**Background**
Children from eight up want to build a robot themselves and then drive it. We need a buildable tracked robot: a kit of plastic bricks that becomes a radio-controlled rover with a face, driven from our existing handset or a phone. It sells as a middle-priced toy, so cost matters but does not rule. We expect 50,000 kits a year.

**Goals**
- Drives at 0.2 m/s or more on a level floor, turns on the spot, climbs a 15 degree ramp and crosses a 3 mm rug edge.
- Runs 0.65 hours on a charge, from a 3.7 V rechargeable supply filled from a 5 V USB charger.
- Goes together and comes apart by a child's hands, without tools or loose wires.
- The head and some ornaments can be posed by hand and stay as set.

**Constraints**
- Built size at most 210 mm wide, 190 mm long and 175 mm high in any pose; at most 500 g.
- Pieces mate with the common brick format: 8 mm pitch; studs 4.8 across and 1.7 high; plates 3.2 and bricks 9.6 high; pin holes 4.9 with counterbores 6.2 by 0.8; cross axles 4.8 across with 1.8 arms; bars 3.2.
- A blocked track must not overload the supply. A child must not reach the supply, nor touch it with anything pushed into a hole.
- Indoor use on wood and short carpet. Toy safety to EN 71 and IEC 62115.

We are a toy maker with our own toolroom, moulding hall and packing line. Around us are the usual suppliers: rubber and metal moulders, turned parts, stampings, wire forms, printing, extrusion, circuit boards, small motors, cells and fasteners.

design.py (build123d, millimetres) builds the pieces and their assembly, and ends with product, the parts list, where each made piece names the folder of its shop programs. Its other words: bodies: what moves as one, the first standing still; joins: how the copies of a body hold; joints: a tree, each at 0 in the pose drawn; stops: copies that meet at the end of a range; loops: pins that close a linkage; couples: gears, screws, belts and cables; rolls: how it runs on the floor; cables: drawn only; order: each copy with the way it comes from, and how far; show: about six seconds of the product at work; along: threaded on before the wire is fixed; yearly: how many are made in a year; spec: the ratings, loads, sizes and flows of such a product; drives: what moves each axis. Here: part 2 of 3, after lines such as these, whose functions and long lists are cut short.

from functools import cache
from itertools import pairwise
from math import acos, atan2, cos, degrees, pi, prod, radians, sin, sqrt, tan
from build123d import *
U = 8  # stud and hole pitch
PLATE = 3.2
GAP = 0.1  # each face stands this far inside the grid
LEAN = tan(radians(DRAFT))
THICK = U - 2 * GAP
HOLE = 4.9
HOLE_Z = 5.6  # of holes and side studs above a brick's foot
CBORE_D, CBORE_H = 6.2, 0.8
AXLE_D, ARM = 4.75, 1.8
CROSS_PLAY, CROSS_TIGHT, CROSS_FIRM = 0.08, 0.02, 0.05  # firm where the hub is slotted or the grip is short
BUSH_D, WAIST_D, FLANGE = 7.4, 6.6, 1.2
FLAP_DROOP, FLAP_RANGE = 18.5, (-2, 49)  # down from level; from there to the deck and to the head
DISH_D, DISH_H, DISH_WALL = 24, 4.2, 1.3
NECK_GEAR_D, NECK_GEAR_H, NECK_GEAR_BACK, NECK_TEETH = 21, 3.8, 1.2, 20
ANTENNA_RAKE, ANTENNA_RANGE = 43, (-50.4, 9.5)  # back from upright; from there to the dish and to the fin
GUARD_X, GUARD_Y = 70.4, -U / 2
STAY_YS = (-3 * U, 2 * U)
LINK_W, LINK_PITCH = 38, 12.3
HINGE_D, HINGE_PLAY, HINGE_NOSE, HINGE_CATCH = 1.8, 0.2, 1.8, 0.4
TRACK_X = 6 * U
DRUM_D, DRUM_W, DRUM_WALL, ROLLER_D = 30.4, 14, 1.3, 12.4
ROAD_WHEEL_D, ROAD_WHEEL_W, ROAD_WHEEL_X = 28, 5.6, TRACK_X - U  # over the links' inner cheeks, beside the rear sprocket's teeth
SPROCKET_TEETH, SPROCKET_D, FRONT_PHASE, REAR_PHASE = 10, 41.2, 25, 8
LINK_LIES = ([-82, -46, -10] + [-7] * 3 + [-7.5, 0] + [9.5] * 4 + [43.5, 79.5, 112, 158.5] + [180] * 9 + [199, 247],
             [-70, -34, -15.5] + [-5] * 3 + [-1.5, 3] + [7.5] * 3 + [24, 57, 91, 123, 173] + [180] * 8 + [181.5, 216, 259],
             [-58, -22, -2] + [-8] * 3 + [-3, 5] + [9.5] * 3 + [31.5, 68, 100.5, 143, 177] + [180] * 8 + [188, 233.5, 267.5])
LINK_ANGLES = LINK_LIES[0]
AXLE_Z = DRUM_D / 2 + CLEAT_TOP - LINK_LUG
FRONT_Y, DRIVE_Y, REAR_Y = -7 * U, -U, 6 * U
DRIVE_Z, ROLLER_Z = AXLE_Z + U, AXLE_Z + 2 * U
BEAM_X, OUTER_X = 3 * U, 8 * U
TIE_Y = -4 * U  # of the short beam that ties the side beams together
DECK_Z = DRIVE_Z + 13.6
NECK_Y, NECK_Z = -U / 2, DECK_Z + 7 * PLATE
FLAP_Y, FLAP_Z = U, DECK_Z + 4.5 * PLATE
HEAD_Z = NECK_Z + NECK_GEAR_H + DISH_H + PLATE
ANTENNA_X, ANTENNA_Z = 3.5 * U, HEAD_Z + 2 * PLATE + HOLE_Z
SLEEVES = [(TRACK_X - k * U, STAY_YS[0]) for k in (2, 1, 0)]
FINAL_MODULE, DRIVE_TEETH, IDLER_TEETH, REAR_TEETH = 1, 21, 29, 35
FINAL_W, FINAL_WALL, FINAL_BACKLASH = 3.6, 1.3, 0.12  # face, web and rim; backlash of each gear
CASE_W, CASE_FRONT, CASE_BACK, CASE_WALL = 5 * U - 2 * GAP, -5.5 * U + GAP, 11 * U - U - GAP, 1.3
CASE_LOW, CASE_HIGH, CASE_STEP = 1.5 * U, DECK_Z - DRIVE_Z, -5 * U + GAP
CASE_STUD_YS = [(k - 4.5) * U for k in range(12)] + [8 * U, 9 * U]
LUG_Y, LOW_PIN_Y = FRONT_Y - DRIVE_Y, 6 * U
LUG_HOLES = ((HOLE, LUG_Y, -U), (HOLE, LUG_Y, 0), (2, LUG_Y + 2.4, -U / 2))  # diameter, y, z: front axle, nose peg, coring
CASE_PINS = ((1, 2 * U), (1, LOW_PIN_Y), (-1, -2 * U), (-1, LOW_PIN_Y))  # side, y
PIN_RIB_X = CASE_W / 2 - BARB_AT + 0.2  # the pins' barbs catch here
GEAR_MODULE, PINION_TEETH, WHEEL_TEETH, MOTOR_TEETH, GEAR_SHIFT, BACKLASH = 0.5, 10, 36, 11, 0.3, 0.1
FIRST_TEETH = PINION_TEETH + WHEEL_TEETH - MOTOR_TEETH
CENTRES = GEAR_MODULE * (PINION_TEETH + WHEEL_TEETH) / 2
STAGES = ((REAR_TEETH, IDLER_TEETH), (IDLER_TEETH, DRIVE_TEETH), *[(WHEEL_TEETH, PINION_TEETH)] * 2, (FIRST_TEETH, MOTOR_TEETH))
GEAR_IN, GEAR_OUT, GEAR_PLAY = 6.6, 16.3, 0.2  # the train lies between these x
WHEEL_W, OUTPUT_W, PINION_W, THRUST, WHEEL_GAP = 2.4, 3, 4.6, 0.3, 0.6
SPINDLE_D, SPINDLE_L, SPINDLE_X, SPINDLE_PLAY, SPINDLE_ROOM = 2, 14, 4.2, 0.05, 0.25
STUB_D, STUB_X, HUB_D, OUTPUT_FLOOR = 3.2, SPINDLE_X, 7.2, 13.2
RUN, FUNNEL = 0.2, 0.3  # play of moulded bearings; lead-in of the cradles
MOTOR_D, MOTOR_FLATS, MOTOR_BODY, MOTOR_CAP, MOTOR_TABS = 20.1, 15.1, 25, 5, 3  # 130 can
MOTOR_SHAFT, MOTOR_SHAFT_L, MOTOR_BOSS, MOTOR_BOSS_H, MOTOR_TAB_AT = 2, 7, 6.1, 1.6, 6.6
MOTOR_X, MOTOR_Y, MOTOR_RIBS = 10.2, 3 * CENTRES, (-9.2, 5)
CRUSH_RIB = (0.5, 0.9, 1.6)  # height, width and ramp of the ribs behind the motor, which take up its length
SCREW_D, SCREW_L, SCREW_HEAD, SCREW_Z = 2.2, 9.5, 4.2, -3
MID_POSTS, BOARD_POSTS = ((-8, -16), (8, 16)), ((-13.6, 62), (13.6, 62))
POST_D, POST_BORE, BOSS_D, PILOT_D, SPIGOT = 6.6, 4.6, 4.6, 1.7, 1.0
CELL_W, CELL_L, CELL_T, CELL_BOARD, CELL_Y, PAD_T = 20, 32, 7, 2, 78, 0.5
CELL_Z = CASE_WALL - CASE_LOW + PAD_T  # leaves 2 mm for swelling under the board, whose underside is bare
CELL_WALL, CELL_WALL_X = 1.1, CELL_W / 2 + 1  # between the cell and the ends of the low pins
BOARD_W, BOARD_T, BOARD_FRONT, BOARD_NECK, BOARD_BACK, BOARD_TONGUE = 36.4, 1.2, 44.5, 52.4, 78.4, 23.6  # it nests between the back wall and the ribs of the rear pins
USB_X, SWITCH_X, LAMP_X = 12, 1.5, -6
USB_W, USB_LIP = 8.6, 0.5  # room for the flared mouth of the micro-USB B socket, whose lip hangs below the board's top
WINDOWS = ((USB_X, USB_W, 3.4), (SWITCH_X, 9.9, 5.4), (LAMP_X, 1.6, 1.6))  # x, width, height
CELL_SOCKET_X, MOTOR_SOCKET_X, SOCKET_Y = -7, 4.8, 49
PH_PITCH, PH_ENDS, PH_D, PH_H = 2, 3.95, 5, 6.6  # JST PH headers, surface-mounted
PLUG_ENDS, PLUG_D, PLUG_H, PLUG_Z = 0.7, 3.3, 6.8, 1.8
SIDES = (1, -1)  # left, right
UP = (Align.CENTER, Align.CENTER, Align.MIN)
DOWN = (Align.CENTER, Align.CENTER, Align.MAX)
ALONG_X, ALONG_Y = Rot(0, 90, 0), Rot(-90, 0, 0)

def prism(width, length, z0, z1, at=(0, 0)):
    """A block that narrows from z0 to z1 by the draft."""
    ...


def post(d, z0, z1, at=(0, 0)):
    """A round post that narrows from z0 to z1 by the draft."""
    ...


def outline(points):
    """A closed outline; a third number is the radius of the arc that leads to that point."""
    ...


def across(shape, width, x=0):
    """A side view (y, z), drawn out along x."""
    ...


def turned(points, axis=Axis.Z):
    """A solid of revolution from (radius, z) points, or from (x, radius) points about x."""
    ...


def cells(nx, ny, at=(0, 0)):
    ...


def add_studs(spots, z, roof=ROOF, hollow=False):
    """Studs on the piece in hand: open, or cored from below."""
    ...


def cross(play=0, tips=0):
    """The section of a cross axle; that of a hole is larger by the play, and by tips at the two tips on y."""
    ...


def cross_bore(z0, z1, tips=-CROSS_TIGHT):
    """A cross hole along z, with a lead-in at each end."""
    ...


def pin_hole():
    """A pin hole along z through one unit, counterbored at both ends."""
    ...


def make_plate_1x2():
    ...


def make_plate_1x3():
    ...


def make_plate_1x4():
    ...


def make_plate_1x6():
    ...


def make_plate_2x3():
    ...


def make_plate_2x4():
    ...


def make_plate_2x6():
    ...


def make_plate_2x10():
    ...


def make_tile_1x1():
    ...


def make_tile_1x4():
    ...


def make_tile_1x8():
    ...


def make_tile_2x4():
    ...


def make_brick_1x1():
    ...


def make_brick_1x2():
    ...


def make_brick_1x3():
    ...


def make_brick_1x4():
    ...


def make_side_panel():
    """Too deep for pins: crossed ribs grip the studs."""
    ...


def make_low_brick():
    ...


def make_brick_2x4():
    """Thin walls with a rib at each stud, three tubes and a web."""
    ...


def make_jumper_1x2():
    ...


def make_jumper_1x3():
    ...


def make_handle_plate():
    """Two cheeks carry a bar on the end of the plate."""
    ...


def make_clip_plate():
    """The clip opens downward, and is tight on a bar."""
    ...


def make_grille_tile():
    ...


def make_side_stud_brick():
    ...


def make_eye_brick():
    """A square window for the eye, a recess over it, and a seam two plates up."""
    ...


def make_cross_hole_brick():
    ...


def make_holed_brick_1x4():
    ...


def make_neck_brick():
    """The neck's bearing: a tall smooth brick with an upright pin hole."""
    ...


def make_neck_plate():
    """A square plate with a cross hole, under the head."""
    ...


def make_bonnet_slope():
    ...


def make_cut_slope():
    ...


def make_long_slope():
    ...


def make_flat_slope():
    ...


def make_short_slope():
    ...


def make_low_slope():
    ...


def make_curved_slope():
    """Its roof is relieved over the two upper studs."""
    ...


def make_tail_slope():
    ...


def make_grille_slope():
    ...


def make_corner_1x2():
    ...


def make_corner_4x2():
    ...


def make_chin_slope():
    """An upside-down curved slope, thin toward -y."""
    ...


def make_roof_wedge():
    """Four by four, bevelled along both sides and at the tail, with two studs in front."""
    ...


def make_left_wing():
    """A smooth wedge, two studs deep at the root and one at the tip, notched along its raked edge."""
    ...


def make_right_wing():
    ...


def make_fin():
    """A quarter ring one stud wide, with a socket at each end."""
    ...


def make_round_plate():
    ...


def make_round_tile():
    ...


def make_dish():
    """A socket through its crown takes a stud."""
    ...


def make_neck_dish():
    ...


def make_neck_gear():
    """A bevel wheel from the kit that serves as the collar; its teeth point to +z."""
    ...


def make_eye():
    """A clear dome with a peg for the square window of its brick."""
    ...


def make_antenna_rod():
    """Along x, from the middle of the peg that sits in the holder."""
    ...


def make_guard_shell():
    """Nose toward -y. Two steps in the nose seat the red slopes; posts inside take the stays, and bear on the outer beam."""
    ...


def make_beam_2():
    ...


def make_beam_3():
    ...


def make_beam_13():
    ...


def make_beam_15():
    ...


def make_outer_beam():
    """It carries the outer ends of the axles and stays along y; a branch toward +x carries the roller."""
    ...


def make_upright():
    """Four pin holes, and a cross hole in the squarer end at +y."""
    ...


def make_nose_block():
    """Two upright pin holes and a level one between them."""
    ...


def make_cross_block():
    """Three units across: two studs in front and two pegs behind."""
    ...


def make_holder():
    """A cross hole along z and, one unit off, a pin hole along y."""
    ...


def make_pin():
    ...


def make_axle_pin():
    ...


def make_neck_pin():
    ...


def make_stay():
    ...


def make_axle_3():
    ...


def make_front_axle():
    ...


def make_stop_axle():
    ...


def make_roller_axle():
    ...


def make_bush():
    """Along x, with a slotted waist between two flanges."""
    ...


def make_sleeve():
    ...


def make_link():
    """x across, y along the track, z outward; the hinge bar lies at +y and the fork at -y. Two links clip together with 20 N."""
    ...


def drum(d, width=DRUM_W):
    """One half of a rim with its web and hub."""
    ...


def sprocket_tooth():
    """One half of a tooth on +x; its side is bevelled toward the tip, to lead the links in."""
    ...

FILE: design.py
def make_sprocket():
    """The links' tubes lie on its drum, and its teeth reach between them to the hinge bars. It slides on its axle, between two bushes."""
    with BuildPart() as piece:
        add([drum(DRUM_D), post(2 * U, 0, THICK / 2)])
        with PolarLocations(U, 6):
            add(post(U + 0.2, 0, THICK / 2))
        with PolarLocations(4.7, 6, 30):  # cores the hub
            add(post(1.6, THICK / 2, DRUM_WALL / 2), mode=Mode.SUBTRACT)
        with PolarLocations(0, SPROCKET_TEETH):
            add(sprocket_tooth())
        mirror(about=Plane.XY)
        with PolarLocations(U, 6):
            add(pin_hole(), mode=Mode.SUBTRACT)
        add(cross_bore(-THICK / 2, THICK / 2, CROSS_PLAY), mode=Mode.SUBTRACT)
    return piece.part


def make_roller():
    """It carries the crest of the upper run."""
    with BuildPart() as piece:
        add(drum(ROLLER_D))
        mirror(about=Plane.XY)
        add(cross_bore(-THICK / 2, THICK / 2), mode=Mode.SUBTRACT)
    return piece.part


def running_bore():
    """A round hole along z, for a hub that runs free on a stay."""
    r, half = (AXLE_D + RUN) / 2, THICK / 2
    return turned([(0, -half), (r + FUNNEL, -half), (r, FUNNEL - half), (r, half - FUNNEL), (r + FUNNEL, half), (0, half)])


def make_road_wheel():
    """It runs free on the rear stay, and keeps the lower run off the idler gear when an obstacle lifts it."""
    with BuildPart() as piece:
        add(drum(ROAD_WHEEL_D, ROAD_WHEEL_W))
        mirror(about=Plane.XY)
        add(running_bore(), mode=Mode.SUBTRACT)
    return piece.part


def final_rim(count, shift=0):
    """The radius inside a gear's rim."""
    return FINAL_MODULE * (count / 2 + shift - 1.25) - FINAL_WALL


def final_gear(count, shift, bore):
    """A toothed rim on a web, and a hub one unit long."""
    with BuildPart() as piece:
        extrude(teeth(count, shift, FINAL_MODULE, FINAL_BACKLASH), FINAL_W / 2, both=True)
        add([post(2 * final_rim(count, shift), s * FINAL_W / 2, s * FINAL_WALL / 2) for s in SIDES], mode=Mode.SUBTRACT)
        add([post(BUSH_D, 0, s * THICK / 2) for s in SIDES])
        add(bore, mode=Mode.SUBTRACT)
    return piece.part


def make_drive_gear():
    """Its teeth are shifted outward, to reach the idler gear three holes along and one down."""
    return final_gear(DRIVE_TEETH, GEAR_SHIFT, cross_bore(-THICK / 2, THICK / 2))


def make_idler_gear():
    """It runs free on the rear stay."""
    return final_gear(IDLER_TEETH, 0, running_bore())


def make_rear_gear():
    """It slides on the rear axle, between the beam and a bush."""
    return final_gear(REAR_TEETH, 0, cross_bore(-THICK / 2, THICK / 2, CROSS_PLAY))


# ---------------------------------------------------------------- power module

@cache
def teeth(count, shift, size=GEAR_MODULE, backlash=0):
    """An involute outline, 20 degrees, with one tooth on +x."""
    pitch, angle = size * count / 2, radians(20)
    base, root, tip = pitch * cos(angle), pitch + size * (shift - 1.25), pitch + size * (shift + 1)
    thick = size * (pi / 2 + 2 * shift * tan(angle)) - backlash

    def flank(r, k, way):
        roll = acos(min(base / r, 1))
        turn = 2 * pi * k / count + way * (thick / 2 / pitch + tan(angle) - angle - tan(roll) + roll)
        return r * cos(turn), r * sin(turn)

    radii = (base, (base + tip) / 2, tip)
    with BuildLine() as tooth:
        Line(flank(root, 0, -1), flank(base, 0, -1))
        ThreePointArc(*[flank(r, 0, -1) for r in radii])
        Line(flank(tip, 0, -1), flank(tip, 0, 1))
        ThreePointArc(*[flank(r, 0, 1) for r in radii])
        Polyline(flank(base, 0, 1), flank(root, 0, 1), flank(root, 1, -1))
    with BuildSketch() as wheel:
        add(Face(Wire([edge.rotate(Axis.Z, 360 * k / count) for k in range(count) for edge in tooth.edges()])))
    return wheel.sketch


def make_pinion():
    with BuildPart() as piece:
        extrude(teeth(MOTOR_TEETH, GEAR_SHIFT), PINION_W, dir=(0, 0, 1))
        r = MOTOR_SHAFT / 2 - 0.03
        add(turned([(0, 0), (r + 0.3, 0), (r, 0.3), (r, PINION_W), (0, PINION_W)]), mode=Mode.SUBTRACT)
    return piece.part


def compound_gear(count, pinion_w):
    """A wheel, a pinion, and a plain hub for the rest of the spindle."""
    length = GEAR_OUT - GEAR_IN
    with BuildPart() as piece:
        Cylinder(1.8, length, align=UP)
        with BuildSketch(Plane.XY.offset(THRUST)):
            add(teeth(count, -GEAR_SHIFT, backlash=BACKLASH))
        extrude(amount=WHEEL_W)
        with BuildSketch(Plane.XY.offset(THRUST + WHEEL_W)):
            Circle(6.8)
            Circle(3.6, mode=Mode.SUBTRACT)
        extrude(amount=-WHEEL_W / 2, mode=Mode.SUBTRACT)
        with BuildSketch(Plane.XY.offset(THRUST + WHEEL_W)):
            add(teeth(PINION_TEETH, GEAR_SHIFT))
        extrude(amount=pinion_w)
        add([post(SPINDLE_D + 0.12 + LEAN * length, end, length / 2) for end in (0, length)], mode=Mode.SUBTRACT)
    return piece.part


def make_first_gear():
    """Its pinion reaches across the output wheel's plane to the second wheel."""
    return compound_gear(FIRST_TEETH, GEAR_OUT - GEAR_IN - 2 * THRUST - WHEEL_W)


def make_second_gear():
    """Its pinion ends short of the first wheel."""
    return compound_gear(WHEEL_TEETH, WHEEL_GAP + OUTPUT_W + GAP)


def make_output_gear():
    """z is the distance from the robot's middle: stub journal, wheel, and a hub with the cross socket."""
    back, end = GEAR_IN + THRUST + WHEEL_W + WHEEL_GAP, CASE_W / 2
    with BuildPart() as piece:
        with BuildSketch(Plane.XY.offset(back)):
            add(teeth(WHEEL_TEETH, -GEAR_SHIFT, backlash=BACKLASH))
        extrude(amount=OUTPUT_W)
        with BuildSketch(Plane.XY.offset(back + OUTPUT_W)):
            Circle(6.8)
            Circle(HUB_D / 2 + 0.8, mode=Mode.SUBTRACT)
        extrude(amount=-OUTPUT_W / 2, mode=Mode.SUBTRACT)
        add(turned([(0, STUB_X), (STUB_D / 2 - 0.3, STUB_X), (STUB_D / 2, STUB_X + 0.3), (STUB_D / 2, back), (HUB_D / 2 + 0.8, back), (HUB_D / 2 + 0.8, GEAR_OUT),
                    (HUB_D / 2, GEAR_OUT), (HUB_D / 2, end - 0.3), (HUB_D / 2 - 0.3, end), (0, end)]))
        with BuildSketch(Plane.XY.offset(OUTPUT_FLOOR)):
            add(cross(CROSS_PLAY, -CROSS_TIGHT))
        extrude(amount=end, mode=Mode.SUBTRACT)
        add(turned([(0, end), (1.9, end), (1.1, end - 0.4), (0, end - 0.4)]), mode=Mode.SUBTRACT)
    return piece.part


def motor_section(d):
    with BuildSketch() as section:
        Circle(d / 2)
        Rectangle(d + 1, d - MOTOR_D + MOTOR_FLATS, mode=Mode.INTERSECT)
    return section.sketch


def case_skin(way, inset=0):
    """The outside of the upper (1) or lower (-1) shell, or with an inset the room in it."""
    depth = (CASE_HIGH if way > 0 else CASE_LOW) - inset
    with BuildPart() as hull:
        add(prism(CASE_W - 2 * inset, CASE_BACK - CASE_FRONT - 2 * inset, 0, way * depth, (0, (CASE_FRONT + CASE_BACK) / 2)))
        if way > 0:
            with Locations((0, CASE_STEP + inset, CASE_LOW - GAP - inset)):
                Box(CASE_W, U, U, align=(Align.CENTER, Align.MAX, Align.MIN), mode=Mode.SUBTRACT)
    return hull.part


def barrel(d, x0, x1, y, z=0):
    """A cylinder along x."""
    with BuildPart() as rod:
        with Locations(Pos((x0 + x1) / 2, y, z) * ALONG_X):
            Cylinder(d / 2, abs(x1 - x0))
    return rod.part


def cradle(d, x0, x1, y):
    """A seat along x, chamfered where the shells part."""
    wide, narrow = d / 2 + FUNNEL, d / 2 - FUNNEL
    with BuildPart() as seat:
        add(barrel(d, x0, x1, y))
        with Locations((0, y)):
            add(across(outline([(wide, 0), (narrow, 2 * FUNNEL), (-narrow, 2 * FUNNEL), (-wide, 0), (-narrow, -2 * FUNNEL), (narrow, -2 * FUNNEL)]), abs(x1 - x0), (x0 + x1) / 2))
    return seat.part


def pin_seat(s, y, z=0):
    """For a friction pin in the wall of side s and the rib behind it."""
    side = CASE_W / 2
    return [barrel(d, s * x, s * (side + 1), y, z) for d, x in ((HOLE, PIN_RIB_X - 0.4), (CBORE_D, side - CBORE_H))]


def shell(way):
    """What both shells share: the tray, and half of each cradle for motors, spindles, outputs and pins."""
    side, flat, rib = CASE_W / 2, MOTOR_FLATS / 2, 1.1
    high, wide, ramp = CRUSH_RIB
    floor, wall, tail = way * (CASE_HIGH if way > 0 else CASE_LOW), side - CASE_WALL, MOTOR_X - MOTOR_BODY - high
    near, far, grow = flat + 1.6 - MOTOR_Y, -flat - 1.6 - MOTOR_Y, 2 * LEAN * abs(floor)
    # Ribs of the left drive (x0, x1, y0, y1); the right drive is the same, turned half round.
    drive = [(x - rib / 2, x + rib / 2, far, end) for x, end in zip(MOTOR_RIBS, (near, -2 * CENTRES - 1.5))]
    drive += [(MOTOR_X + GAP, MOTOR_X + GAP + rib, far, 5 - MOTOR_Y), (tail - rib, tail, far, -4 - MOTOR_Y), (tail - rib, tail, 4 - MOTOR_Y, near)]
    drive += [(STUB_X - 1.3, GEAR_IN - GEAR_PLAY, -k * CENTRES - half, -k * CENTRES + half) for k, half in enumerate((3, 2.3, 2.3))]
    drive += [(GEAR_OUT + GEAR_PLAY, wall + 0.5, -k * CENTRES - half, -k * CENTRES + half) for k, half in enumerate((HUB_D / 2 + 1.4, 2.3, 2.3))]
    ribs = [[s * v for v in r] for s in SIDES for r in drive]
    ribs += [(s * x0, s * x1, y - 4, y + 4) for s, y in CASE_PINS for x0, x1 in ((PIN_RIB_X, PIN_RIB_X + CASE_WALL), (wall - 0.8, wall + 0.5))]
    # Cradles (diameter, x0, x1, y).
    seats = [(MOTOR_BOSS + GAP, MOTOR_X - 1, MOTOR_X + 2, -MOTOR_Y), (STUB_D + RUN, STUB_X - SPINDLE_ROOM, GEAR_IN, 0), (HUB_D + RUN, GEAR_OUT, side + 1, 0)]
    seats += [(SPINDLE_D + SPINDLE_PLAY, SPINDLE_X - SPINDLE_ROOM, SPINDLE_X + SPINDLE_L + SPINDLE_ROOM, -k * CENTRES) for k in (1, 2)]
    cradles = [cradle(d, s * x0, s * x1, s * y) for s in SIDES for d, x0, x1, y in seats] + [bore for s, y in CASE_PINS for bore in pin_seat(s, y)]
    mouth = [(0, flat + 0.08 + FUNNEL), (1, flat + 0.08), (MOTOR_D, flat - 0.1)]
    quarter = [(-u, v) for u, v in reversed(mouth[1:])] + mouth
    with BuildPart() as cans:
        with BuildSketch(*[Plane((s * MOTOR_X, -s * MOTOR_Y, 0), (0, 0, 1), (-s, 0, 0)) for s in SIDES]):
            Circle(MOTOR_D / 2)
            add(outline(quarter + [(-u, -v) for u, v in quarter]), mode=Mode.INTERSECT)
        extrude(amount=MOTOR_BODY - MOTOR_CAP + 1)
    with BuildPart() as crush:
        with BuildSketch(*[Plane.XZ.offset(MOTOR_Y + t * 5.5) for t in SIDES]):
            add(outline([(tail - rib / 2, 0), (tail, 0), (tail + high, way * ramp), (tail + high + 0.05, floor - way), (tail - rib / 2, floor - way)]))
        extrude(amount=wide / 2, both=True)
    with BuildPart() as void:
        add(case_skin(way, CASE_WALL))
        add([prism(abs(x1 - x0) + grow, abs(y1 - y0) + grow, floor, 0, ((x0 + x1) / 2, (y0 + y1) / 2)) for x0, x1, y0, y1 in ribs], mode=Mode.SUBTRACT)
        if way < 0:
            with PolarLocations(0, 2):
                add(crush.part, mode=Mode.SUBTRACT)
    with BuildPart() as tray:
        add(case_skin(way))
        add(void.part, mode=Mode.SUBTRACT)
        add([cans.part, *cradles], mode=Mode.SUBTRACT)
    return tray.part


def make_lower_shell():
    floor, grow = CASE_WALL - CASE_LOW, 2 * LEAN * CASE_LOW
    bay, bay_front, wall_end = CELL_W / 2 + 1.2, CELL_Y - CELL_L - 0.3, BOARD_NECK + 5
    wall_start = bay_front - CELL_WALL
    with BuildPart() as lugs:  # for the nose and the front axles
        add([prism(THICK, THICK + 0.8, 0, -CASE_LOW, (U, LUG_Y + 0.4)), prism(THICK, THICK, 0, CASE_LOW - GAP, (U, LUG_Y))])
        add([barrel(d, 0, 2 * U, y, z) for d, y, z in LUG_HOLES], mode=Mode.SUBTRACT)
        with Locations(Pos(U, LUG_Y, U) * ALONG_Y):
            Cylinder(HOLE / 2, U, mode=Mode.SUBTRACT)
        mirror(about=Plane.YZ)
    with BuildPart() as piece:
        add([shell(-1), lugs.part])
        add([bore for s in SIDES for bore in pin_seat(s, LOW_PIN_Y, -U)], mode=Mode.SUBTRACT)
        # Ribs keep the cell and carry the board, behind the plugs and before them; the middle one stops the cell in front.
        add([prism(1.1 + grow, 4, floor, -BOARD_T, (s * bay, BOARD_BACK - 4)) for s in SIDES])
        add([prism(wide, long + grow, floor, -BOARD_T, (x, bay_front - long / 2)) for x, wide, long in ((0, 6, 1.1), (-MOTOR_RIBS[0], 1.8, 2.4), (-MOTOR_X - 0.6, 1.8, 2.4))])
        # Walls close the low pin holes, so that no axle or bar pushed into them reaches the cell; the left one turns in to its front rib.
        add([prism(CELL_WALL + grow, wall_end - wall_start + grow, floor, -BOARD_T, (s * CELL_WALL_X, (wall_start + wall_end) / 2)) for s in SIDES])
        add(prism(CELL_WALL_X + MOTOR_RIBS[0], CELL_WALL + grow, floor, -BOARD_T, ((CELL_WALL_X - MOTOR_RIBS[0]) / 2, bay_front - CELL_WALL / 2)))
        add(prism(USB_W, 2 * CASE_WALL + 1, 0, -USB_LIP, (USB_X, CASE_BACK)), mode=Mode.SUBTRACT)
        add([post(POST_D + grow, floor, top, spot) for spots, top in ((MID_POSTS, 0), (BOARD_POSTS, -BOARD_T)) for spot in spots])
        add([post(POST_BORE + grow, -CASE_LOW, SCREW_Z, spot) for spot in MID_POSTS + BOARD_POSTS], mode=Mode.SUBTRACT)
        with Locations(*MID_POSTS, *BOARD_POSTS):
            Cylinder(SCREW_D / 2 + 0.1, U, mode=Mode.SUBTRACT)
        with Locations(*MID_POSTS):
            Cylinder(BOSS_D / 2 + 0.05, SPIGOT, align=DOWN, mode=Mode.SUBTRACT)
    return piece.part


def make_upper_shell():
    ceiling = CASE_HIGH - CASE_WALL
    bosses = [(spot, foot) for spots, foot in ((MID_POSTS, -SPIGOT), (BOARD_POSTS, 0)) for spot in spots]
    with BuildPart() as piece:
        add(shell(1))
        add([post(BOSS_D + 2 * LEAN * ceiling, ceiling, foot, spot) for spot, foot in bosses])
        add([post(PILOT_D + 0.05, foot, ceiling - 2, spot) for spot, foot in bosses], mode=Mode.SUBTRACT)
        with BuildSketch(Plane.XZ.offset(-CASE_BACK)):
            for x, wide, high in WINDOWS:
                with Locations((x, 0)):
                    Trapezoid(wide, high, 88, align=(Align.CENTER, Align.MIN))
        extrude(amount=CASE_WALL + 0.3, both=True, mode=Mode.SUBTRACT)
        add_studs([(x, y) for x, _ in cells(5, 1) for y in CASE_STUD_YS], CASE_HIGH, hollow=True)
    return piece.part


def board_outline():
    wide, tongue = BOARD_W / 2, BOARD_TONGUE / 2
    return [(tongue, BOARD_FRONT), (tongue, BOARD_NECK), (wide, BOARD_NECK), (wide, BOARD_BACK), (-wide, BOARD_BACK), (-wide, BOARD_NECK), (-tongue, BOARD_NECK), (-tongue, BOARD_FRONT)]


def make_board():
    with BuildPart() as piece:
        with BuildSketch() as plan:
            add(outline(board_outline()))
            fillet(plan.vertices(), 1)
            with Locations(*BOARD_POSTS):
                Circle(SCREW_D / 2 + 0.25, mode=Mode.SUBTRACT)
        extrude(amount=BOARD_T, dir=(0, 0, 1))
    return piece.part


# ---------------------------------------------------------------- bought parts

def make_motor():
    with BuildPart() as piece:
        extrude(motor_section(MOTOR_D), MOTOR_CAP - MOTOR_BODY)
        fillet(piece.faces().sort_by(Axis.Z)[-1].edges(), 0.9)
        with BuildSketch(Plane.XY.offset(MOTOR_CAP - MOTOR_BODY)):  # brush cap
            add(motor_section(MOTOR_D - 1))
        extrude(amount=-MOTOR_CAP)
        Cylinder(MOTOR_BOSS / 2, MOTOR_BOSS_H, align=UP)
        Cylinder(MOTOR_SHAFT / 2 + 0.02, 2 * MOTOR_BOSS_H + 2, mode=Mode.SUBTRACT)
        with Locations((0, 0, -MOTOR_BODY)):
            Cylinder(MOTOR_BOSS / 2, MOTOR_TABS / 2, align=DOWN)
            with Locations(*[(s * MOTOR_TAB_AT, 0) for s in SIDES]):
                Box(0.4, 2, MOTOR_TABS, align=DOWN)
    return piece.part


def make_motor_shaft():
    """The shaft's end, without its knurl and the rotor behind it"""
    with BuildPart() as piece:
        with Locations((0, 0, MOTOR_SHAFT_L)):
            Cylinder(MOTOR_SHAFT / 2, MOTOR_SHAFT_L + MOTOR_BOSS_H + 0.9, align=DOWN)
        chamfer(piece.edges().group_by(Axis.Z)[-1], 0.2)
    return piece.part


def make_spindle():
    with BuildPart() as piece:
        Cylinder(SPINDLE_D / 2, SPINDLE_L, align=UP)
        chamfer(piece.edges().filter_by(GeomType.CIRCLE), 0.2)
    return piece.part


def make_screw():
    r, head = SCREW_D / 2, SCREW_HEAD / 2
    with BuildPart() as piece:
        add(turned([(0, -SCREW_L), (0.2, -SCREW_L), (r, 1.76 - SCREW_L), (r, 0), (head, 0), (head, 1.06), (1.4, 1.83), (0, 1.83)]))
        with Locations((0, 0, 1.83)):
            Box(2, 0.5, 1, align=DOWN, mode=Mode.SUBTRACT)
            Box(0.5, 2, 1, align=DOWN, mode=Mode.SUBTRACT)
    return piece.part


def make_cell():
    """The pouch, with its taped protection board at -y; that board reads the thermistor, so two leads leave it."""
    with BuildPart() as piece:
        Box(CELL_W, CELL_L - CELL_BOARD, CELL_T, align=(Align.CENTER, Align.MAX, Align.MIN))
        fillet(piece.edges().filter_by(Axis.Y), CELL_T * 0.3)
        with Locations((0, CELL_BOARD - CELL_L, CELL_T / 2)):
            Box(CELL_W - 3, CELL_BOARD, CELL_T * 0.6, align=(Align.CENTER, Align.MAX, Align.CENTER))
    return piece.part


def make_cell_pad():
    with BuildPart() as piece:
        Box(CELL_W - 6, CELL_L - 8, PAD_T, align=UP)
    return piece.part


def plug_section(poles, grow=0):
    with BuildSketch() as section:
        Rectangle(poles * PH_PITCH + PLUG_ENDS + grow, PLUG_D + grow)
        with Locations((0, PLUG_D / 2)):  # key
            Rectangle(2 + grow, 2 + grow)
    return section.sketch


def header(poles):
    """The header's body, without its pins and the solder tails on top of the board"""
    with BuildPart() as piece:
        Box(poles * PH_PITCH + PH_ENDS, PH_D, PH_H, align=UP)
        with BuildSketch(Plane.XY.offset(PLUG_Z)):
            add(plug_section(poles))
        extrude(amount=PH_H, mode=Mode.SUBTRACT)
    return piece.part


def housing(poles):
    with BuildPart() as piece:
        extrude(plug_section(poles, 0.02), PLUG_H)
    return piece.part


def make_socket():
    return header(2)


def make_motor_socket():
    return header(4)


def make_plug():
    return housing(2)


def make_motor_plug():
    return housing(4)


# ---------------------------------------------------------------- places

ACROSS, BACK = 90, 180  # turns of a brick on the grid


def deck(x, y, level, turn=0):
    """x and y in studs, level in plates above the module."""
    return Location((x * U, y * U, DECK_Z + level * PLATE), (0, 0, turn))


def head(x, y, level, turn=0):
    return Location((x * U, y * U, HEAD_Z + level * PLATE), (0, 0, turn))


def flap(x, y, level, turn=0):
    return Location((0, FLAP_Y, FLAP_Z), (-FLAP_DROOP, 0, 0)) * Location((x * U, y * U, (level - 0.5) * PLATE), (0, 0, turn))


def outward(s, x, y, z, turn=0):
    """On side s, with the piece's z pointing outward."""
    return Location((s * x, y, z), (0, 90 * s, 0)) * Rot(0, 0, turn)


def lengthwise(s, x, y, z, turn=0):
    """On side s, with the piece's x pointing outward."""
    return Location((s * x, y, z), (turn, 0, 0)) * Rot(0, 0, 90 - 90 * s)


def cheek(s, y, row, level, turn=0):
    """On the side studs of the head."""
    return outward(s, 3 * U + level * PLATE, y * U, HEAD_Z + (row + 0.5) * U, turn)


def guard(s, y, level, row=0, turn=0):
    return outward(s, GUARD_X + level * PLATE, y * U, AXLE_Z + (row + 0.5) * U, turn)


def antenna(s):
    return Location((s * ANTENNA_X, NECK_Y, ANTENNA_Z), (90 - ANTENNA_RAKE, 0, 0))


def module(x=0, y=0, z=0):
    return Pos(x, DRIVE_Y + y, DRIVE_Z + z)


def shafts(s):
    """y, z and turn of each shaft of one drive, from the rear sprocket to the motor, with the teeth in mesh."""
    spots = [(REAR_Y, AXLE_Z), (STAY_YS[1], AXLE_Z), *[(DRIVE_Y - s * k * CENTRES, DRIVE_Z) for k in range(4)]]
    turns = [REAR_PHASE]
    for (y0, z0), (y1, z1), (slow, fast) in zip(spots, spots[1:], STAGES):
        line = degrees(atan2(z1 - z0, y1 - y0))
        turns.append(line + 180 + (180 - slow * (turns[-1] - line)) / fast)
    return [(*spot, turn) for spot, turn in zip(spots, turns)]


def wheel(s, x, y, z, turn=0, way=1):
    """On side s, with the piece's z along the shaft and its x turned up from the rear."""
    return Plane((s * x, y, z), (0, cos(radians(turn)), sin(radians(turn))), (s * way, 0, 0)).location


def hinge_bars(s):
    """The hinge bar of each link of one track, with the hinges' play taken up; the first lies between two teeth of the rear sprocket."""
    reach, half_tooth = LINK_PITCH + HINGE_PLAY / 2, 180 / SPROCKET_TEETH
    seat = Location((s * TRACK_X, REAR_Y, AXLE_Z), (REAR_PHASE - half_tooth, 0, 0)) * Pos(0, reach / 2 / sin(radians(half_tooth)), 0)
    bars = [seat.position]
    for angle in LINK_ANGLES[:-1]:
        bars.append(bars[-1] + Vector(0, -reach, 0).rotate(Axis.X, angle))
    return [tuple(bar) for bar in bars]


def track(s):
    return [Location(bar, (angle, 0, 0)) * Pos(0, -LINK_PITCH / 2, 0) for bar, angle in zip(hinge_bars(s), LINK_ANGLES)]


if __name__ == "__main__":
    lower_shell = make_lower_shell()
    output_gear = make_output_gear()
    second_gear = make_second_gear()
    first_gear = make_first_gear()
    spindle = make_spindle()
    motor = make_motor()
    motor_shaft = make_motor_shaft()
    pinion = make_pinion()
    cell_pad = make_cell_pad()
    cell = make_cell()
    board = make_board()
    socket = make_socket()
    motor_socket = make_motor_socket()
    plug = make_plug()
    motor_plug = make_motor_plug()
    upper_shell = make_upper_shell()
    screw = make_screw()
    upright = make_upright()
    nose_block = make_nose_block()
    pin = make_pin()
    beam_3 = make_beam_3()
    cross_block = make_cross_block()
    plate_1x3 = make_plate_1x3()
    round_plate = make_round_plate()
    beam_13 = make_beam_13()
    beam_2 = make_beam_2()
    beam_15 = make_beam_15()
    stop_axle = make_stop_axle()
    bush = make_bush()
    front_axle = make_front_axle()
    axle_3 = make_axle_3()
    stay = make_stay()
    drive_gear = make_drive_gear()
    idler_gear = make_idler_gear()
    rear_gear = make_rear_gear()
    road_wheel = make_road_wheel()
    sprocket = make_sprocket()
    sleeve = make_sleeve()
    outer_beam = make_outer_beam()
    roller_axle = make_roller_axle()
    roller = make_roller()
    link = make_link()
    low_brick = make_low_brick()
    plate_1x6 = make_plate_1x6()
    cut_slope = make_cut_slope()
    bonnet_slope = make_bonnet_slope()
    plate_2x3 = make_plate_2x3()
    jumper_1x3 = make_jumper_1x3()
    grille_tile = make_grille_tile()
    brick_1x2 = make_brick_1x2()
    neck_brick = make_neck_brick()
    long_slope = make_long_slope()
    handle_plate = make_handle_plate()
    left_wing = make_left_wing()
    right_wing = make_right_wing()
    curved_slope = make_curved_slope()
    brick_1x3 = make_brick_1x3()
    tile_1x4 = make_tile_1x4()
    side_panel = make_side_panel()
    brick_1x4 = make_brick_1x4()
    plate_1x4 = make_plate_1x4()
    tail_slope = make_tail_slope()
    plate_1x2 = make_plate_1x2()
    jumper_1x2 = make_jumper_1x2()
    plate_2x10 = make_plate_2x10()
    brick_1x1 = make_brick_1x1()
    cross_hole_brick = make_cross_hole_brick()
    short_slope = make_short_slope()
    tile_1x8 = make_tile_1x8()
    dish = make_dish()
    clip_plate = make_clip_plate()
    tile_2x4 = make_tile_2x4()
    neck_pin = make_neck_pin()
    neck_gear = make_neck_gear()
    neck_dish = make_neck_dish()
    neck_plate = make_neck_plate()
    plate_2x6 = make_plate_2x6()

    chin_slope = make_chin_slope()
    plate_2x4 = make_plate_2x4()
    side_stud_brick = make_side_stud_brick()
    holed_brick_1x4 = make_holed_brick_1x4()
    flat_slope = make_flat_slope()
    brick_2x4 = make_brick_2x4()
    eye_brick = make_eye_brick()
    low_slope = make_low_slope()
    corner_1x2 = make_corner_1x2()
    corner_4x2 = make_corner_4x2()
    eye = make_eye()
    grille_slope = make_grille_slope()
    tile_1x1 = make_tile_1x1()
    fin = make_fin()
    axle_pin = make_axle_pin()
    holder = make_holder()
    antenna_rod = make_antenna_rod()
    guard_shell = make_guard_shell()
    round_tile = make_round_tile()
    roof_wedge = make_roof_wedge()
    nose_y, nose_z, dish_z = FRONT_Y - U, AXLE_Z + 2 * U, DECK_Z + 5 * PLATE + HOLE_Z
    rear, idler, output, second, first, rotor = ({s: shafts(s)[k] for s in SIDES} for k in range(len(STAGES) + 1))
    front, pod_y = (FRONT_Y, AXLE_Z, FRONT_PHASE), 8.5 * U - GAP
    forward = Rot(90, 0, 0)

    assembly = Compound(children=[
        module() * lower_shell,  # Lower shell-1
        *[wheel(s, 0, *output[s]) * output_gear for s in SIDES],  # Output gear
        *[wheel(s, GEAR_IN, *second[s]) * second_gear for s in SIDES],  # Second gear
        *[wheel(s, GEAR_OUT, *first[s], -1) * first_gear for s in SIDES],  # First gear
        *[wheel(s, SPINDLE_X, *shaft[s]) * spindle for s in SIDES for shaft in (second, first)],  # Spindle
        *[wheel(s, MOTOR_X, *rotor[s][:2], 90) * motor for s in SIDES],  # Motor
        *[wheel(s, MOTOR_X, *rotor[s]) * motor_shaft for s in SIDES],  # Motor shaft
        *[wheel(s, GEAR_OUT + 0.7 - PINION_W, *rotor[s]) * pinion for s in SIDES],  # Pinion
        module(0, CELL_Y - (CELL_L - CELL_BOARD) / 2, CELL_Z - PAD_T) * cell_pad,  # Cell pad-1
        module(0, CELL_Y, CELL_Z) * cell,  # Cell-1
        module(z=-BOARD_T) * board,  # Board-1
        module(CELL_SOCKET_X, SOCKET_Y) * socket,  # Socket-1
        module(MOTOR_SOCKET_X, SOCKET_Y) * motor_socket,  # Motor socket-1
        module(CELL_SOCKET_X, SOCKET_Y, PLUG_Z) * plug,  # Plug-1
        module(MOTOR_SOCKET_X, SOCKET_Y, PLUG_Z) * motor_plug,  # Motor plug-1
        module() * upper_shell,  # Upper shell-1
        *[module(*spot, SCREW_Z) * Rot(180, 0, 0) * screw for spot in MID_POSTS + BOARD_POSTS],  # Screw
        Location((0, FRONT_Y, DRIVE_Z), (90, 90, 0)) * upright,  # Upright-1
        *[Location((2 * s * U, nose_y, DRIVE_Z), (0, 90 + 90 * s, 0)) * nose_block for s in SIDES],  # Nose block
        *[Location((2 * s * U, nose_y + t * U, nose_z - U / 2), (0, 90, 0)) * pin for s in SIDES for t in SIDES],  # Pin
        *[Pos(2 * s * U, nose_y, nose_z) * beam_3 for s in SIDES],  # Beam 3
        Pos(0, nose_y, nose_z) * cross_block,  # Cross block-1
        Pos(0, nose_y - U / 2 + GAP, nose_z) * forward * Rot(0, 0, ACROSS) * plate_1x3,  # Plate 1x3
        *[Pos(s * U, nose_y - U / 2 + GAP - PLATE, nose_z) * forward * round_plate for s in SIDES],  # Round plate
        *[lengthwise(s, BEAM_X - U / 2, DRIVE_Y + y, DRIVE_Z) * pin for s, y in CASE_PINS],  # Pin
        *[lengthwise(s, BEAM_X - U / 2, DRIVE_Y + LOW_PIN_Y, AXLE_Z) * pin for s in SIDES],  # Pin
        *[outward(s, BEAM_X, U, DRIVE_Z) * beam_13 for s in SIDES],  # Beam 13
        *[outward(s, BEAM_X, 0, AXLE_Z) * beam_15 for s in SIDES],  # Beam 15
        *[lengthwise(s, BEAM_X + U / 2, TIE_Y, z) * pin for s in SIDES for z in (DRIVE_Z, AXLE_Z)],  # Pin
        *[outward(s, BEAM_X + U, TIE_Y, AXLE_Z + U / 2, ACROSS) * beam_2 for s in SIDES],  # Beam 2
        *[lengthwise(s, 0, *front) * front_axle for s in SIDES],  # Front axle
        *[lengthwise(s, BEAM_X - U / 2, *rear[s]) * stop_axle for s in SIDES],  # Stop axle
        *[lengthwise(s, OUTPUT_FLOOR - GAP, *output[s]) * axle_3 for s in SIDES],  # Axle 3
        *[lengthwise(s, BEAM_X + U / 2, y, AXLE_Z) * stay for s in SIDES for y in STAY_YS],  # Stay
        *[wheel(s, BEAM_X + U, *output[s]) * drive_gear for s in SIDES],  # Drive gear
        *[wheel(s, BEAM_X + U, *idler[s]) * idler_gear for s in SIDES],  # Idler gear
        *[wheel(s, BEAM_X + U, *rear[s]) * rear_gear for s in SIDES],  # Rear gear
        *[wheel(s, ROAD_WHEEL_X, STAY_YS[1], AXLE_Z) * road_wheel for s in SIDES],  # Road wheel
        *[wheel(s, TRACK_X, *shaft) * sprocket for s in SIDES for shaft in (front, rear[s])],  # Sprocket
        *[lengthwise(s, x, *front) * bush for s in SIDES for x in (BEAM_X - U, BEAM_X + U, TRACK_X - U, TRACK_X + U)],  # Bush
        *[lengthwise(s, x, *rear[s]) * bush for s in SIDES for x in (TRACK_X - U, TRACK_X + U)],  # Bush
        *[lengthwise(s, ROAD_WHEEL_X + U, STAY_YS[1], AXLE_Z) * bush for s in SIDES],  # Bush
        *[lengthwise(s, TRACK_X + U, DRIVE_Y, ROLLER_Z) * bush for s in SIDES],  # Bush
        *[lengthwise(s, x, y, AXLE_Z) * sleeve for s in SIDES for x, y in SLEEVES],  # Sleeve
        *[lengthwise(s, OUTER_X - U, y, AXLE_Z) * sleeve for s in SIDES for y in STAY_YS],  # Grey sleeve
        *[outward(-1, -s * OUTER_X, (FRONT_Y + REAR_Y) / 2, AXLE_Z) * outer_beam for s in SIDES],  # Outer beam
        *[lengthwise(-s, -OUTER_X - U / 2, DRIVE_Y, ROLLER_Z) * roller_axle for s in SIDES],  # Roller axle
        *[wheel(s, TRACK_X, DRIVE_Y, ROLLER_Z) * roller for s in SIDES],  # Roller
        *[place * link for s in SIDES for place in track(s)],  # Track link
        *[deck(0, y - 5.5, 0, ACROSS) * low_brick for y in range(7)],  # Low brick
        *[deck(2 * s, -3, level) * plate_1x6 for level in (0, 1) for s in SIDES],  # Plate 1x6
        *[deck(2 * s, -6, 0) * cut_slope for s in SIDES],  # Cut slope
        deck(0, -6, 2) * bonnet_slope,  # Bonnet slope-1
        *[deck(2.5 * s, y, 2) * plate_2x3 for s in SIDES for y in (-3.5, -0.5)],  # Plate 2x3
        *[deck(x, -3.5, level) * plate_1x3 for level in (2, 3) for x in (-1, 0, 1)],  # Plate 1x3
        *[deck(x, -0.5, 2) * jumper_1x3 for x in (-1, 0, 1)],  # Jumper 1x3
        *[deck(2 * s, -1.5, 3) * jumper_1x3 for s in SIDES],  # Jumper 1x3
        *[deck(3 * s, -0.5, 3) * plate_1x3 for s in SIDES],  # Plate 1x3
        *[deck(3 * s, -4, 3) * grille_tile for s in SIDES],  # Red grille tile
        *[deck(s, -0.5, 3) * brick_1x2 for s in SIDES],  # Brick 1x2
        deck(0, -0.5, 3) * neck_brick,  # Neck brick-1
        *[deck(s, -3.5, 4) * long_slope for s in SIDES],  # Red long slope
        *[deck(2 * s, -0.5, 4) * handle_plate for s in SIDES],  # Handle plate
        deck(4.5, -1, 4) * left_wing,  # Left wing-1
        deck(-4.5, -1, 4) * right_wing,  # Right wing-1
        *[deck(1.5 * s, -0.5, 5, ACROSS * s) * curved_slope for s in SIDES],  # Curved slope
        *[deck(0, y + 1.5, 0, ACROSS) * brick_1x3 for y in range(5)],  # Brick 1x3
        *[deck(2 * s, 4, 0) * tile_1x4 for s in SIDES],  # Tile 1x4
        *[deck(s, 3.5, 3) * side_panel for s in SIDES],  # Side panel
        deck(0, 4, 3) * brick_1x4,  # Brick 1x4
        *[deck(0, 4, level) * plate_1x4 for level in (6, 7)],  # Plate 1x4
        deck(0, 4, 8) * tile_1x4,  # Tile 1x4
        *[deck(x, y, 0, ACROSS) * plate_1x3 for x, y in ((2, 7), (-2, 7), (0, 8))],  # Plate 1x3
        *[deck(3 * s, 7, 0, BACK) * tail_slope for s in SIDES],  # Tail slope
        *[deck(3 * s, 6.5, -1) * plate_1x2 for s in SIDES],  # Plate 1x2
        deck(0, 7.5, 1, ACROSS) * plate_2x3,  # Plate 2x3
        *[deck(x, 7.5, 2) * jumper_1x2 for x in (-1, 0, 1)],  # Jumper 1x2
        deck(0, 7.5, 3, ACROSS) * plate_2x10,  # Plate 2x10-1
        *[deck(2.5 * s, 7, 4) * brick_1x1 for s in SIDES],  # Brick 1x1
        *[deck(3.5 * s, 7, 4) * cross_hole_brick for s in SIDES],  # Cross hole brick
        *[deck(4.5 * s, 7.5, 4) * grille_tile for s in SIDES],  # Grille tile
        *[deck(2 * s, 8, 4, ACROSS) * plate_1x4 for s in SIDES],  # Plate 1x4
        *[deck(3 * s, 7, 7) * short_slope for s in SIDES],  # Red short slope
        deck(0, 8, 8, ACROSS) * tile_1x8,  # Tile 1x8-1
        *[flap(2 * s, 1.5, 0, BACK) * clip_plate for s in SIDES],  # Clip plate
        *[flap(2.5 * s, 2.5, 1) * tile_2x4 for s in SIDES],  # Blue tile
        *[flap(3 * s, 1.5, 0) * plate_1x2 for s in SIDES],  # Plate 1x2
        Location((0, NECK_Y, NECK_Z), (0, -90, 0)) * neck_pin,  # Neck pin-1
        Location((0, NECK_Y, NECK_Z + NECK_GEAR_H), (180, 0, 0)) * neck_gear,  # Neck gear-1
        Location((0, NECK_Y, NECK_Z + NECK_GEAR_H + DISH_H), (180, 0, 0)) * neck_dish,  # Neck dish-1
        head(0, -0.5, -1) * neck_plate,  # Neck plate-1
        head(0, -1.5, 0) * plate_2x6,  # Plate 2x6
        *[head(0, y, 1, ACROSS) * plate_1x6 for y in (-4, 1)],  # Plate 1x6
        *[head(0, y, 1, ACROSS) * plate_2x6 for y in (-2.5, -0.5)],  # Plate 2x6
        *[head(1.5 * s, y, 0, ACROSS * s) * chin_slope for s in SIDES for y in (-4, -3)],  # Chin slope
        *[head(2 * s, 0.5, 0) * plate_2x4 for s in SIDES],  # Plate 2x4
        *[head(2 * s, 3.5, 1) * plate_2x4 for s in SIDES],  # Plate 2x4
        *[head(2.5 * s, y, 2, -ACROSS * s) * side_stud_brick for s in SIDES for y in (-4, -3)],  # Side stud brick
        *[head(0, y, 2, ACROSS) * plate_1x4 for y in (-4, 1)],  # Plate 1x4
        *[head(2.5 * s, -0.5, 2) * holed_brick_1x4 for s in SIDES],  # Red holed brick 1x4
        *[head(2.5 * s, 3.5, 2, BACK) * flat_slope for s in SIDES],  # Flat slope
        head(0, -2.5, 2, ACROSS) * brick_2x4,  # Brick 2x4-1
        head(0, 0, 2, ACROSS) * brick_1x4,  # Brick 1x4
        *[head(0, y, 2, ACROSS) * plate_2x4 for y in (2.5, 4.5)],  # Plate 2x4
        head(0, 3.5, 1) * plate_2x4,  # Plate 2x4
        *[head(1.5 * s, -4, 3) * eye_brick for s in SIDES],  # Eye brick
        head(0, -4, 3, ACROSS) * brick_1x2,  # Grey brick 1x2-1
        *[head(s, 3.5, 3) * plate_2x4 for s in SIDES],  # Plate 2x4
        *[head(0, y, level, ACROSS) * plate_1x4 for y, level in ((1, 3), (0, 5), (0, 6), (-4, 6))],  # Plate 1x4
        *[head(0, y, 4, ACROSS) * tile_2x4 for y in (2.5, 4.5)],  # Tile 2x4
        head(0, 1, 4, ACROSS) * tile_1x4,  # Tile 1x4
        *[head(2.5 * s, 1.5, 5, BACK) * low_slope for s in SIDES],  # Low slope
        *[head(2 * s, -4, 5, ACROSS * s) * corner_1x2 for s in SIDES],  # Corner 1x2
        *[head(2 * s, -1.5, 5, ACROSS * s) * corner_4x2 for s in SIDES],  # Corner 4x2
        *[head(0, y, 7, ACROSS) * plate_1x2 for y in (-4, 0)],  # Plate 1x2
        *[head(0, y, 8, ACROSS) * plate_1x4 for y in (-4, -2)],  # Plate 1x4
        head(0, -3, 8, ACROSS) * tile_1x4,  # Tile 1x4
        head(0, -0.5, 8, ACROSS) * tile_2x4,  # Tile 2x4
        *[head(1.5 * s, -4.5, 3) * Pos(0, GAP, HOLE_Z) * forward * eye for s in SIDES],  # Eye
        *[cheek(s, -3, 0.5, 0) * plate_2x3 for s in SIDES],  # Plate 2x3
        *[cheek(s, -3.5, 1, 1) * grille_slope for s in SIDES],  # Grille slope
        *[cheek(s, -4, 0, 1) * round_plate for s in SIDES],  # Amber round plate
        *[cheek(s, -3, 0, 1) * tile_1x1 for s in SIDES],  # Tile 1x1
        *[cheek(s, 1.5, -0.5, 1, 225 - 45 * s) * fin for s in SIDES],  # Fin
        *[lengthwise(s, ANTENNA_X - U / 2, NECK_Y, ANTENNA_Z, 90 - ANTENNA_RAKE) * axle_pin for s in SIDES],  # Axle pin
        *[antenna(s) * ALONG_X * holder for s in SIDES],  # Holder
        *[antenna(s) * Location((0, 0, -U), (0, 0, 90)) * antenna_rod for s in SIDES],  # Antenna
        *[deck(x * s, 8, 5) * side_stud_brick for s in SIDES for x in (2.5, 3.5)],  # Side stud brick
        *[Pos(x * s * U, pod_y + level * PLATE, dish_z) * ALONG_Y * round_plate for s in SIDES for x, level in ((3.5, 0), (2.5, 0), (2.5, 1))],  # Round plate
        *[Pos(2.5 * s * U, pod_y + 2 * PLATE + DISH_H, dish_z) * forward * dish for s in SIDES],  # Red dish
        *[guard(s, GUARD_Y / U, 0) * guard_shell for s in SIDES],  # Guard
        *[guard(s, -6, 1) * short_slope for s in SIDES],  # Red short slope
        *[guard(s, -4.5, 2) * curved_slope for s in SIDES],  # Red curved slope
        *[guard(s, -1.5, 3) * round_tile for s in SIDES],  # Round tile
        *[guard(s, 2.5, 3) * roof_wedge for s in SIDES],  # Red roof wedge
        *[guard(s, 0.5, 3, t / 2) * corner_1x2 for s in SIDES for t in SIDES],  # Corner 1x2
    ])


# ---------------------------------------------------------------- product

def moulded(material, finish, names):
    """Pieces of one material and colour; a shape that comes in several colours has one mould."""
    return {name: {"folder": name.removeprefix("Red ").removeprefix("Grey ").removeprefix("Amber ").lower().replace(" ", "_"), "material": material, "finish": finish} for name in names.split(", ")}


def copies(name, *numbers):
    return [f"{name}-{n}" for n in numbers]


WHITE, RED, GREY, BLACK = "#ebebeb plastic", "#d5161c plastic", "#a2a2a2 plastic", "#141414 plastic"
MOTOR_RPM = 10400
MOTOR_NAME = f"small brushed DC motor 130, 3.7 V, {MOTOR_RPM} rpm, 1.1 A at stall, knurled shaft {MOTOR_SHAFT_L} long, with suppression capacitor and PTC"
PIECES = {
    **moulded("ABS", WHITE, "Beam 13, Beam 15, Beam 2, Beam 3, Bonnet slope, Brick 1x1, Brick 1x2, Brick 1x3, Brick 1x4, Brick 2x4, Chin slope, Clip plate, "
              "Corner 1x2, Corner 4x2, Cross block, Cross hole brick, Curved slope, Cut slope, Flat slope, Grille slope, Grille tile, Guard, "
              "Handle plate, Holder, Jumper 1x2, Jumper 1x3, Left wing, Low brick, Low slope, Lower shell, Neck brick, "
              "Neck dish, Neck gear, Neck plate, Nose block, Plate 1x2, Plate 1x3, Plate 1x4, Plate 1x6, Plate 2x10, Plate 2x3, Plate 2x4, "
              "Plate 2x6, Right wing, Round plate, Side panel, Side stud brick, Tail slope, Tile 1x1, Tile 1x4, Tile 1x8, Tile 2x4, "
              "Upper shell, Upright"),
    **moulded("ABS", RED, "Red grille tile, Red long slope, Red short slope, Red dish, Red holed brick 1x4, Red curved slope, Red roof wedge"),
    **moulded("ABS", GREY, "Eye brick, Grey brick 1x2, Grey sleeve"),
    **moulded("ABS", BLACK, "Sprocket, Roller, Road wheel, Outer beam, Bush, Sleeve"),
    **moulded("acetal (POM)", BLACK, "Track link, Pin, Stay, Neck pin, Axle 3, Front axle, Stop axle, Roller axle, Drive gear, Rear gear"),
    **moulded("acetal (POM)", WHITE, "Axle pin, Pinion, Output gear"),
    **moulded("PA6", WHITE, "First gear, Second gear"),
    **moulded("PA6", BLACK, "Idler gear, Antenna"),
    **moulded("PC", "clear", "Eye"),
    **moulded("PC", "translucent #12a9ee plastic", "Fin, Round tile"),
    **moulded("PC", "translucent #1652e0 plastic", "Blue tile"),
    **moulded("ABS", "translucent #f2a10c plastic", "Amber round plate"),
    "Board": {"folder": "board", "material": "FR4", "finish": "#1c6b3c plastic"},
    "Motor": {"bought": MOTOR_NAME, "material": "steel", "finish": "zinc steel", "grams": 16.6},
    "Motor shaft": {"bought": MOTOR_NAME, "material": "steel", "finish": "steel", "grams": 0.3},
    "Spindle": {"bought": f"ISO2338 {SPINDLE_D}x{SPINDLE_L}"},
    "Screw": {"bought": f"TAPPING {SCREW_D}x{SCREW_L}"},
    "Cell": {"bought": "lithium pouch cell 702030, 3.7 V, 0.4 Ah, 2 A, 7 x 20 x 32, with protection circuit and thermistor", "material": "aluminium", "finish": "silver paint", "grams": 8.5},
    "Cell pad": {"bought": f"double-sided foam tape {CELL_W - 6} x {CELL_L - 8} x {PAD_T}", "material": "foam", "finish": "white foam", "grams": 0.1},
    "Socket": {"bought": "JST PH surface-mount header B2B-PH-SM4-TB, 2 poles, 2 A", "material": "PA6", "finish": "white plastic", "grams": 0.2},
    "Motor socket": {"bought": "JST PH surface-mount header B4B-PH-SM4-TB, 4 poles, 2 A", "material": "PA6", "finish": "white plastic", "grams": 0.4},
    "Plug": {"bought": "JST PH plug PHR-2, 2 poles, 2 A", "material": "PA6", "finish": "white plastic", "grams": 0.1},
    "Motor plug": {"bought": "JST PH plug PHR-4, 4 poles, 2 A", "material": "PA6", "finish": "white plastic", "grams": 0.2},
}

# The building instructions: the way that pieces come from, and for each the pieces that it grips. A name with @ was built aside before.
LEFT, RIGHT, REAR, FRONT, ABOVE, BELOW = (1, 0, 0), (-1, 0, 0), (0, 1, 0), (0, -1, 0), (0, 0, 1), (0, 0, -1)
RAKED = (0, sin(radians(ANTENNA_RAKE)), cos(radians(ANTENNA_RAKE)))
FLAP = (0, sin(radians(FLAP_DROOP)), cos(radians(FLAP_DROOP)))
UNDER_FLAP = tuple(-v for v in FLAP)
UNDER_TAIL = {"path": [(0, 0, -PLATE), (0, 5 * U, 0)]}
MESH_ANGLE, MESH_DEPTH = 12, 1.3  # the module's gears are pushed into mesh so steeply and so far
LINKS, CLOSING_LINK, RUN_STEPS = len(LINK_ANGLES), 13, 3 * len(LINK_LIES)


def chain(first):
    """One track, laid backward round the wheels: the fork of each link is pushed over the pins of the one before. It closes on a bend, where the last pins enter by the fork's nose."""
    numbers = [(CLOSING_LINK - 1 - k) % LINKS for k in range(LINKS)]
    names = copies("Track link", *[first + k for k in numbers])
    grips = ["", *names[:-2], f"{names[-2]}, {names[0]}"]
    return [((0, -sin(radians(LINK_ANGLES[k])), cos(radians(LINK_ANGLES[k]))), {name: grip}) for k, name, grip in zip(numbers, names, grips)]


def rolled_in(s, k, count):
    """Gear k of drive s is lowered beside the pinion that drives it, pushed into mesh, and rolled on it down into its cradles."""
    wheel_r, lean = GEAR_MODULE * count / 2, radians(MESH_ANGLE)
    pinion_r, pinion_y = CENTRES - wheel_r, DRIVE_Y - s * (k + 1) * CENTRES
    pitch_point = (0, pinion_y + s * pinion_r * cos(lean / 2), DRIVE_Z + pinion_r * sin(lean / 2))
    return {"turn": {"at": pitch_point, "axis": (s, 0, 0), "angle": MESH_ANGLE * CENTRES / wheel_r},
            "path": [(0, s * MESH_DEPTH * cos(lean), MESH_DEPTH * sin(lean)), (0, 0, 6 * U)]}


def gear_train(n, s, side):
    """From the motor to the output, one shaft at a time."""
    return [(ABOVE, {f"@{side} motor": ""}), (rolled_in(s, 2, FIRST_TEETH), {f"@{side} first gear": ""}),
            (rolled_in(s, 1, WHEEL_TEETH), {f"@{side} second gear": ""}), (rolled_in(s, 0, WHEEL_TEETH), {f"Output gear-{n}": ""})]


def bushes(n):
    """Those of the left (1) or right (2) side: four on the front axle, two on the rear axle, one on the rear stay and one on the roller's axle."""
    return copies("Bush", *range(4 * n - 3, 4 * n + 1), 2 * n + 7, 2 * n + 8, n + 12, n + 14)


def running_gear(n, side):
    """What is pushed on from one side, up to the outer beam."""
    pins, ties, stays = (copies(name, 2 * n + k, 2 * n + k + 1) for name, k in (("Pin", 3), ("Pin", 9), ("Stay", -1)))
    bush, sleeves, front, rear = bushes(n), copies("Sleeve", *range(3 * n - 2, 3 * n + 1)), f"Front axle-{n}", f"Stop axle-{n}"
    return {**dict.fromkeys(pins, "Lower shell-1, Upper shell-1"), f"Pin-{n + 8}": "Lower shell-1", f"Beam 13-{n}": ", ".join(pins), f"@{side} front axle": "",
            f"@{side} beam": "", ties[0]: f"Beam 13-{n}", ties[1]: f"Beam 15-{n}", f"Beam 2-{n}": ", ".join(ties), f"Axle 3-{n}": f"Output gear-{n}",
            f"Drive gear-{n}": f"Axle 3-{n}", **dict.fromkeys(stays, f"Beam 15-{n}"), f"Idler gear-{n}": "", f"Road wheel-{n}": "", bush[6]: stays[1], bush[1]: front, bush[2]: front,
            f"Sprocket-{2 * n - 1}": "", f"Sprocket-{2 * n}": "", bush[3]: front, bush[5]: rear, **dict.fromkeys(sleeves, stays[0]),
            f"Grey sleeve-{2 * n - 1}": stays[0], f"Grey sleeve-{2 * n}": stays[1], f"@{side} outer beam": ""}


BUILD = {"board": [(ABOVE, {"Board-1": "", "Socket-1": "Board-1", "Motor socket-1": "Board-1"})]}
for n, side, outside, inside in ((1, "left", LEFT, RIGHT), (2, "right", RIGHT, LEFT)):
    BUILD |= {
        f"{side} motor": [(outside, {f"Motor-{n}": "", f"Motor shaft-{n}": "", f"Pinion-{n}": f"Motor shaft-{n}"})],
        f"{side} second gear": [(outside, {f"Spindle-{2 * n - 1}": "", f"Second gear-{n}": ""})],
        f"{side} first gear": [(outside, {f"Spindle-{2 * n}": "", f"First gear-{n}": ""})],
        f"{side} front axle": [(inside, {f"Front axle-{n}": "", bushes(n)[0]: f"Front axle-{n}"})],
        f"{side} beam": [(inside, {f"Beam 15-{n}": "", f"Stop axle-{n}": ""}), (outside, {f"Rear gear-{n}": "", bushes(n)[4]: f"Stop axle-{n}"})],
        f"{side} outer beam": [(outside, {f"Outer beam-{n}": "", f"Roller axle-{n}": ""}), (inside, dict.fromkeys((bushes(n)[7], f"Roller-{n}"), f"Roller axle-{n}"))],
    }
